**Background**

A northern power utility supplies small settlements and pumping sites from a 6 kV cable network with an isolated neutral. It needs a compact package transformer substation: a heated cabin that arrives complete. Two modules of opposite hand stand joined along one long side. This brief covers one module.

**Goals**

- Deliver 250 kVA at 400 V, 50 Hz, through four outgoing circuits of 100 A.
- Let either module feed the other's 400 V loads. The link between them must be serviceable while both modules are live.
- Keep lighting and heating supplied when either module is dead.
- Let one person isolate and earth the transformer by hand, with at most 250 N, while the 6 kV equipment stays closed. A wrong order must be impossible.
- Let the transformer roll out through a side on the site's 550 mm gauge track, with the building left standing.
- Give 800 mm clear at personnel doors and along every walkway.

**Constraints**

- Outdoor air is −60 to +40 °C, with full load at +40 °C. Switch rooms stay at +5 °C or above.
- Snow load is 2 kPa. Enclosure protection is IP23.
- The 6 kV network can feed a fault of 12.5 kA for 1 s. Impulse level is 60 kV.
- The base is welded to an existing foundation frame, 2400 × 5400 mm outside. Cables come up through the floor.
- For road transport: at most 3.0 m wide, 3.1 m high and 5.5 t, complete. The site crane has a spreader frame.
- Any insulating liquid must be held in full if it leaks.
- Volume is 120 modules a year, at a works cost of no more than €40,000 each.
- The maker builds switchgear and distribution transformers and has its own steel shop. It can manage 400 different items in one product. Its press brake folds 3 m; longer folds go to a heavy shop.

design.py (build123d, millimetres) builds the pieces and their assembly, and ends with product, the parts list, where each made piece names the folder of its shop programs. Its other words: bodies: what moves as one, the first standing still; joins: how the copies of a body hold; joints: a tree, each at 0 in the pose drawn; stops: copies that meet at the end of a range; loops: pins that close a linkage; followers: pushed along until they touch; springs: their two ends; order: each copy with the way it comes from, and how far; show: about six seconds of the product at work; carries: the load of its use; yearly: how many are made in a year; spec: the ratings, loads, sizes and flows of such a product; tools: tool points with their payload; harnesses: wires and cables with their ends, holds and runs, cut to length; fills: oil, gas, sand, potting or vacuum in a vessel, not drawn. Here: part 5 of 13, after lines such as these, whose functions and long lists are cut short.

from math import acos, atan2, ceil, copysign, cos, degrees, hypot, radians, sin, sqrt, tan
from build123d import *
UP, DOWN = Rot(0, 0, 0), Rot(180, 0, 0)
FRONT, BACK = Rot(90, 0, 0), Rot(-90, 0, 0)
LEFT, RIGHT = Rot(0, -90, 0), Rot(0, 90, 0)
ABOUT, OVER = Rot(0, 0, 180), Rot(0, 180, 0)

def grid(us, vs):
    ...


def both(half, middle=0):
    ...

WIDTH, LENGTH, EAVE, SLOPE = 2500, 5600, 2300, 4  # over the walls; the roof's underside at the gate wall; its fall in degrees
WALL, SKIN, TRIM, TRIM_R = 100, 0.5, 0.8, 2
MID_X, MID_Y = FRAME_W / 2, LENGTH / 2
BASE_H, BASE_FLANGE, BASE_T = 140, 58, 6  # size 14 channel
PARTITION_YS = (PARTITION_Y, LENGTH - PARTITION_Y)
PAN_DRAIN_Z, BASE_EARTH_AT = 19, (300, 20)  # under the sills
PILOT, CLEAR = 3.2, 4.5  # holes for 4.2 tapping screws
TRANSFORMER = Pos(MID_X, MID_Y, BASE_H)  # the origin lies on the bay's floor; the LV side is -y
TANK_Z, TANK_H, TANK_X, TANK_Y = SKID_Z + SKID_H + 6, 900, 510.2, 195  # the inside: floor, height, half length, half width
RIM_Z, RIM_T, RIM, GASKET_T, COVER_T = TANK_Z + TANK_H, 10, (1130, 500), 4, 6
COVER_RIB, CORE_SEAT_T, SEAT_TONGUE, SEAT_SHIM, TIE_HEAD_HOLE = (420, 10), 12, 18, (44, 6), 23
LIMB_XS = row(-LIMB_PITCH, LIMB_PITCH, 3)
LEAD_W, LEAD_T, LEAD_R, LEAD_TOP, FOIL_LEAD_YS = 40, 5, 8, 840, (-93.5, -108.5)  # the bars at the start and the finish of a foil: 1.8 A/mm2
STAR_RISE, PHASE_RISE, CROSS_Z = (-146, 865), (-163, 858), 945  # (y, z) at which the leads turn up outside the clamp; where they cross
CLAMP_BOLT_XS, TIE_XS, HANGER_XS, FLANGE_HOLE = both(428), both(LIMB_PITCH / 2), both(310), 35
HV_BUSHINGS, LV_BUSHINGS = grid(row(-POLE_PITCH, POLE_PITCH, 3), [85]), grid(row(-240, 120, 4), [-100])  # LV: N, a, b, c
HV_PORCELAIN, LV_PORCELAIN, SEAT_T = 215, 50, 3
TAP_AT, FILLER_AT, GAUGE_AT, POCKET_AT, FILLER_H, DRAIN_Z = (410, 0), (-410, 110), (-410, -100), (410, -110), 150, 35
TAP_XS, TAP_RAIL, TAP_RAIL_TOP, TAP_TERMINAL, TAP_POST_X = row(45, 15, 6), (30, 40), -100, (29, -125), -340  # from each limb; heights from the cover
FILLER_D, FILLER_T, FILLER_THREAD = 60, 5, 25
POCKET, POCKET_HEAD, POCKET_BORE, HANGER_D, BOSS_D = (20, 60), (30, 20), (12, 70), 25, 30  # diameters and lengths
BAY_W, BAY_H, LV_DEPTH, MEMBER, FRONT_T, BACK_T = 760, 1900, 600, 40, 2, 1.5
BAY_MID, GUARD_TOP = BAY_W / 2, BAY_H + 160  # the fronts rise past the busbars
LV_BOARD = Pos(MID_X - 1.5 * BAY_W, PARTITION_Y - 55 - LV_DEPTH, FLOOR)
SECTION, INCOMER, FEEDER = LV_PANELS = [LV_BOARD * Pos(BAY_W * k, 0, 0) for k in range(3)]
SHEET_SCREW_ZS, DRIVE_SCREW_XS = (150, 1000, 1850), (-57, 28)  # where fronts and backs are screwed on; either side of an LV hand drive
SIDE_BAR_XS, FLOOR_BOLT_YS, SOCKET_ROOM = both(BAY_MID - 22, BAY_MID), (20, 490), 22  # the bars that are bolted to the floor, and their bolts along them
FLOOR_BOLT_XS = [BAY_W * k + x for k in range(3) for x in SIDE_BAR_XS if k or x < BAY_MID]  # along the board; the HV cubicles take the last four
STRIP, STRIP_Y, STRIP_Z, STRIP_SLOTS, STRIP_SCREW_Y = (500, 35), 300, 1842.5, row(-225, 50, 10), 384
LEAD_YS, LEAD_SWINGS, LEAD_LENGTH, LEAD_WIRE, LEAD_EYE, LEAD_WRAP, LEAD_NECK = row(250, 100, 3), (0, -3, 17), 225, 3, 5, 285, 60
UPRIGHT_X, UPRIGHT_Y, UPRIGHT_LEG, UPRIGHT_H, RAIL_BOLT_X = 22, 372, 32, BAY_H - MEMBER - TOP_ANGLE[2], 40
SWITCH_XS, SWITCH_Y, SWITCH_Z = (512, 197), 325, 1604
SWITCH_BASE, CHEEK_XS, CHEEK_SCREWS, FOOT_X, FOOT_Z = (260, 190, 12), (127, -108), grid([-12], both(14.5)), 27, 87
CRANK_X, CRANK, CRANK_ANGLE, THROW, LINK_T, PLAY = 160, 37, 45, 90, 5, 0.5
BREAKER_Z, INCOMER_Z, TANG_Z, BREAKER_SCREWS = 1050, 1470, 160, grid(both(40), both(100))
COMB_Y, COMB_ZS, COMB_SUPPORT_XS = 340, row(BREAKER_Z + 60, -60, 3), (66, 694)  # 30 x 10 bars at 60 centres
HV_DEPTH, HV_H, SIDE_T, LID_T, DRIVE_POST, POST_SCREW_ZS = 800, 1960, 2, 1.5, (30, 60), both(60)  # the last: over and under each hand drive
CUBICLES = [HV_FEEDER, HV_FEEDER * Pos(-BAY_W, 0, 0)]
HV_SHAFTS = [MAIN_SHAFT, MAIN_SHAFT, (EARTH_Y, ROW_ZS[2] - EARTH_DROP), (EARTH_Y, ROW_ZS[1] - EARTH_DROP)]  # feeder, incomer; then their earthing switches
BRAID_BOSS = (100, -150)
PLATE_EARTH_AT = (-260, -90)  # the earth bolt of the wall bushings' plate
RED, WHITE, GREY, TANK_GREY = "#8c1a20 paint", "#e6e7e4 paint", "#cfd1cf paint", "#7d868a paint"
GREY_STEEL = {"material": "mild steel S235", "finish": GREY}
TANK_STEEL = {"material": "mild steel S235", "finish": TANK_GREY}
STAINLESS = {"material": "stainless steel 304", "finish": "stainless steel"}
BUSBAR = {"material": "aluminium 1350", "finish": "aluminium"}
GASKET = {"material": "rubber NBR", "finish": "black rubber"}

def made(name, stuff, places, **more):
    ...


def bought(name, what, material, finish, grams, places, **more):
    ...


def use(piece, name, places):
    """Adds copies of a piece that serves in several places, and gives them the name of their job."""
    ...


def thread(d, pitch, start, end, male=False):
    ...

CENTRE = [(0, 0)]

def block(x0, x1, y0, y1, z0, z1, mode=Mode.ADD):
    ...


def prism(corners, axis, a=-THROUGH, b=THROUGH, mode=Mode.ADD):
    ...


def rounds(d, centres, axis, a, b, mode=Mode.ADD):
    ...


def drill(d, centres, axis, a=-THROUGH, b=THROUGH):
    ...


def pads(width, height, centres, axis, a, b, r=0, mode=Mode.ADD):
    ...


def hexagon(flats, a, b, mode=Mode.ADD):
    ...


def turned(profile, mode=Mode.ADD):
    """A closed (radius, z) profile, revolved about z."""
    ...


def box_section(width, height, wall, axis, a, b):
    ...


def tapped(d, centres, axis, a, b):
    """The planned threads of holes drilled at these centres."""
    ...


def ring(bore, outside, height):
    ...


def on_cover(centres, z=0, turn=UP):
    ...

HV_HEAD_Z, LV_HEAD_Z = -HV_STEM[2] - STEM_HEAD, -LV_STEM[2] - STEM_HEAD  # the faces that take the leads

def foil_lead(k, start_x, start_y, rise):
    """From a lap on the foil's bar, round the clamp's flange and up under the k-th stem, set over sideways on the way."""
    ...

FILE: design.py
def phase_lead(phase):
    return foil_lead(phase + 1, LIMB_XS[phase], FOIL_LEAD_YS[1] - LEAD_T / 2, PHASE_RISE)


@made("Phase lead A", BUSBAR, [TRANSFORMER])
def make_phase_lead_a():
    return phase_lead(0)


@made("Phase lead B", BUSBAR, [TRANSFORMER])
def make_phase_lead_b():
    return phase_lead(1)


@made("Phase lead C", BUSBAR, [TRANSFORMER])
def make_phase_lead_c():
    return phase_lead(2)


use("M12x25 washer bolt", "Stem bolt", on_cover(LV_BUSHINGS, LV_HEAD_Z - LEAD_T, DOWN))


TAP_CHANGER = "off-circuit linear tap changer, three-phase delta, 10 kV 30 A, 5 positions with detent"


@bought("Tap changer", TAP_CHANGER, "bakelite", "#4a2c1c plastic", 1600, on_cover([TAP_AT]), threads=[thread(30, 1.5, (0, 0, 18), (0, 0, -4), True)])
def make_tap_changer():
    """The knob's pinion shifts a bar with three contacts, each of which bridges two neighbouring taps of its phase."""
    tip, under, (width, height) = TAP_POST_X - TAP_AT[0], -COVER_T - SEAT_T, TAP_RAIL
    terminals = grid([x + u - TAP_AT[0] for x in LIMB_XS for u in TAP_XS], [TAP_TERMINAL[1]])
    with BuildPart() as p:
        turned([(0, TAP_RAIL_TOP), (14, TAP_RAIL_TOP), (14, -50), (24, -40), (24, under), (15, under), (15, 18), (6.05, 18), (6.05, -20), (0, -20)])
        block(tip + 20, 55, *both(width / 2), TAP_RAIL_TOP - height, TAP_RAIL_TOP)
        block(tip - 18, tip + 20, *both(width / 2), TAP_RAIL_TOP - BASE_T, TAP_RAIL_TOP)
        drill(13.5, [(tip, 0)], "z")
        rounds(8, terminals, "y", 0, TAP_TERMINAL[0])
    return p.part


@made("Fitting gasket", GASKET, on_cover([TAP_AT], -COVER_T - SEAT_T) + on_cover([GAUGE_AT]))
def make_fitting_gasket():
    with BuildPart() as p:
        rounds(48, CENTRE, "z", -0.5, SEAT_T + 0.5)  # squeezed by a quarter
        drill(30, CENTRE, "z")
    return p.part


@bought("Tap knob", TAP_CHANGER, "aluminium", "red paint", 90, on_cover([TAP_AT], 18))
def make_tap_knob():
    with BuildPart() as p:
        rounds(12, CENTRE, "z", -36, 0)
        rounds(27, CENTRE, "z", 0, 10)
        pads(26, 7, CENTRE, "z", 10, 34, r=3)
    return p.part


@bought("Oil gauge", "float oil level indicator M30x1.5", "PC", "clear", 180, on_cover([GAUGE_AT], SEAT_T), threads=[thread(30, 1.5, (0, 0, -2), (0, 0, -22), True)])
def make_oil_gauge():
    with BuildPart() as p:
        turned([(10, -22), (15, -22), (15, 0), (26, 0), (26, 14), (20, 16), (20, 90), (14, 98), (0, 98), (0, 92), (10, 92)])
    return p.part


@bought("Ring nut", "lock nut M30x1.5", "brass", "brass", 45, on_cover([TAP_AT]) + on_cover([GAUGE_AT], -COVER_T, DOWN), threads=[thread(30, 1.5, (0, 0, 0), (0, 0, 8))])
def make_ring_nut():
    with BuildPart() as p:
        hexagon(41, 0, 8)
        drill(30, CENTRE, "z")
    return p.part


@made("Filler pipe", TANK_STEEL, on_cover([FILLER_AT]), threads=[thread(FILLER_D, 2, (0, 0, FILLER_H), (0, 0, FILLER_H - FILLER_THREAD), True)])
def make_filler_pipe():
    return ring(FILLER_D - 2 * FILLER_T, FILLER_D, FILLER_H)


@bought("Relief valve", "filler cap M60x2 with relief valve, 0.3 bar", "brass", "brass", 450, on_cover([FILLER_AT], FILLER_H), threads=[thread(60, 2, (0, 0, -18), (0, 0, 0))])
def make_relief_valve():
    with BuildPart() as p:
        turned([(30, -18), (36, -18), (36, 8), (20, 12), (20, 30), (28, 30), (28, 42), (0, 46), (0, 0), (30, 0)])
    return p.part


@made("Thermometer pocket", TANK_STEEL, on_cover([POCKET_AT]))
def make_thermometer_pocket():
    with BuildPart() as p:
        rounds(POCKET[0], CENTRE, "z", -POCKET[1], 0)
        rounds(POCKET_HEAD[0], CENTRE, "z", 0, POCKET_HEAD[1])
        drill(POCKET_BORE[0], CENTRE, "z", POCKET_HEAD[1] - POCKET_BORE[1], POCKET_HEAD[1])
    return p.part


@made("Cover eye", TANK_STEEL, on_cover(grid(HANGER_XS, [0])))
def make_cover_eye():
    """A rib across the cover, straight over two hangers: 57 MPa with the whole transformer on the slings."""
    length, t = COVER_RIB
    with BuildPart() as p:
        prism([(-length / 2, 0), (length / 2, 0), (length / 2, 15), (25, 60), (-25, 60), (-length / 2, 15)], "x", *both(t / 2))
        rounds(70, [(0, 45)], "x", *both(t / 2))
        drill(36, [(0, 45)], "x")
    return p.part


@bought("Drain valve", "weld-on oil drain and sampling valve DN22", "steel", TANK_GREY, 520, [TRANSFORMER * Pos(TANK_X + 4, 0, TANK_Z + DRAIN_Z) * RIGHT])
def make_drain_valve():
    with BuildPart() as p:
        rounds(34, CENTRE, "z", 0, 40)
        hexagon(46, 40, 67)
        drill(22, CENTRE, "z", 0, 35)
    return p.part


@made("Rating plate", {"material": "aluminium 5052-H32", "finish": "aluminium"}, [TRANSFORMER * Pos(TANK_X + 4, 0, RIM_Z - 200)])
def make_rating_plate():
    with BuildPart() as p:
        pads(148, 105, CENTRE, "x", 0, 1, r=4)
    return p.part


EARTH_BOSSES = [TRANSFORMER * ABOUT * Pos(TANK_X + 4, 130, TANK_Z + DRAIN_Z) * RIGHT]
EARTH_BOSSES += [Pos(BASE_EARTH_AT[0], y, BASE_EARTH_AT[1]) * turn for y, turn in ((WALL, FRONT), (LENGTH - WALL, BACK))]  # on the base, for the site's earth
EARTH_BOSSES += [cubicle * Pos(BAY_W - SIDE_T, *at) * Pos(0, *BRAID_BOSS) * LEFT for cubicle, at in zip(CUBICLES, HV_SHAFTS[2:])]  # for the earthing switches' braids
EARTH_BOSSES += [Pos(MID_X + PLATE_EARTH_AT[0] - 80, PARTITION_YS[1] - 110, BASE_H)]  # for the wall bushings' plate


@made("Earth boss", STAINLESS, EARTH_BOSSES, threads=tapped(12, CENTRE, "z", 25, 0))
def make_earth_boss():
    """Welded on with 309L wire. It stays bare, and is capped while the steel round it is coated."""
    return ring(12, BOSS_D, 25)


use("M12x25 washer bolt", "Earth screw", [boss * Pos(0, 0, 25) for boss in EARTH_BOSSES])


# ======================================================================== switchboard frames
def either_side(panel, x, y, z):
    """A place on a panel's left, and the same turned about to its right."""
    return [panel * Pos(x, y, z), panel * Pos(BAY_W - x, y, z) * ABOUT]


FRAME_XS, FRAME_YS = (MEMBER / 2, BAY_W - MEMBER / 2), (MEMBER / 2, LV_DEPTH - MEMBER / 2)
SWITCH_RAILS = [(SECTION, z) for z in both(FOOT_Z, SWITCH_Z)]
BREAKER_RAILS = [(panel, z + v) for panel, z in zip(LV_PANELS, (BREAKER_Z, INCOMER_Z, BREAKER_Z)) for _, v in BREAKER_SCREWS[:2]]
RAIL_BOLTS = grid(both(BAY_MID - RAIL_BOLT_X, BAY_MID), [0])
BOLTED_RAILS, BREAKER_HOLES = SWITCH_RAILS + BREAKER_RAILS[2:4], [(BAY_MID + u, 0) for u, _ in BREAKER_SCREWS[::2]]
SUPPORT_HOLES = grid([*COMB_SUPPORT_XS, *[SWITCH_XS[0] + u for u, _ in BREAKER_SCREWS[::2]]], [0])
STRIP_HOLES = grid([y - STRIP_Y for y in LEAD_YS], [0])


SHEET_SCREWS, DRIVE_SCREWS = grid(FRAME_XS, SHEET_SCREW_ZS), grid([x + CRANK_X + u for x in SWITCH_XS for u in DRIVE_SCREW_XS], [SWITCH_Z - MEMBER / 2])


@made("Panel post", GREY_STEEL, [panel * Pos(x, y, 0) * turn for panel in LV_PANELS for y, turn in zip(FRAME_YS, (UP, ABOUT)) for x in FRAME_XS])
def make_panel_post():
    with BuildPart() as p:
        box_section(MEMBER, MEMBER, 2, "z", 0, BAY_H)
        drill(PILOT, grid([0], SHEET_SCREW_ZS), "y", -MEMBER, 0)  # for a front or a back
    return p.part


@made("Panel crossbar", GREY_STEEL, [panel * Pos(MEMBER, y, BAY_H - MEMBER / 2) * BACK for panel in LV_PANELS for y in FRAME_YS])
def make_panel_crossbar():
    """The holes serve behind the hand drives; at the top of a panel they face upward."""
    with BuildPart() as p:
        box_section(MEMBER, MEMBER, 2, "x", 0, BAY_W - 2 * MEMBER)
        drill(PILOT, [(x - MEMBER, 0) for x, _ in DRIVE_SCREWS], "y", -MEMBER, 0)
    return p.part


use("Panel crossbar", "Drive crossbar", [SECTION * Pos(MEMBER, FRAME_YS[0], SWITCH_Z - MEMBER / 2)])  # takes the thrust of the two hand drives


@made("Side bar", GREY_STEEL, [])
def make_side_bar():
    """Its bolts draw the bottom wall on the floor, and are reached through the top one"""
    with BuildPart() as p:
        box_section(MEMBER, MEMBER, 2, "y", 0, LV_DEPTH - 2 * MEMBER)
        drill(9, grid([0], FLOOR_BOLT_YS), "z", -MEMBER, 0)
        drill(SOCKET_ROOM, grid([0], FLOOR_BOLT_YS), "z", 0, MEMBER)
    return p.part


use("Side bar", "Panel side bar", [panel * Pos(x, MEMBER, MEMBER / 2) for panel in LV_PANELS for x in SIDE_BAR_XS])
use("Side bar", "Cubicle side bar", [cubicle * Pos(x, HV_DEPTH - LV_DEPTH + MEMBER, MEMBER / 2) for cubicle in CUBICLES for x in SIDE_BAR_XS])
use("M8x10 washer bolt", "LV floor bolt", [LV_BOARD * Pos(x, MEMBER + y, 2) for x, y in grid(FLOOR_BOLT_XS, FLOOR_BOLT_YS)])  # on masked patches: they also bond the frames to the floor
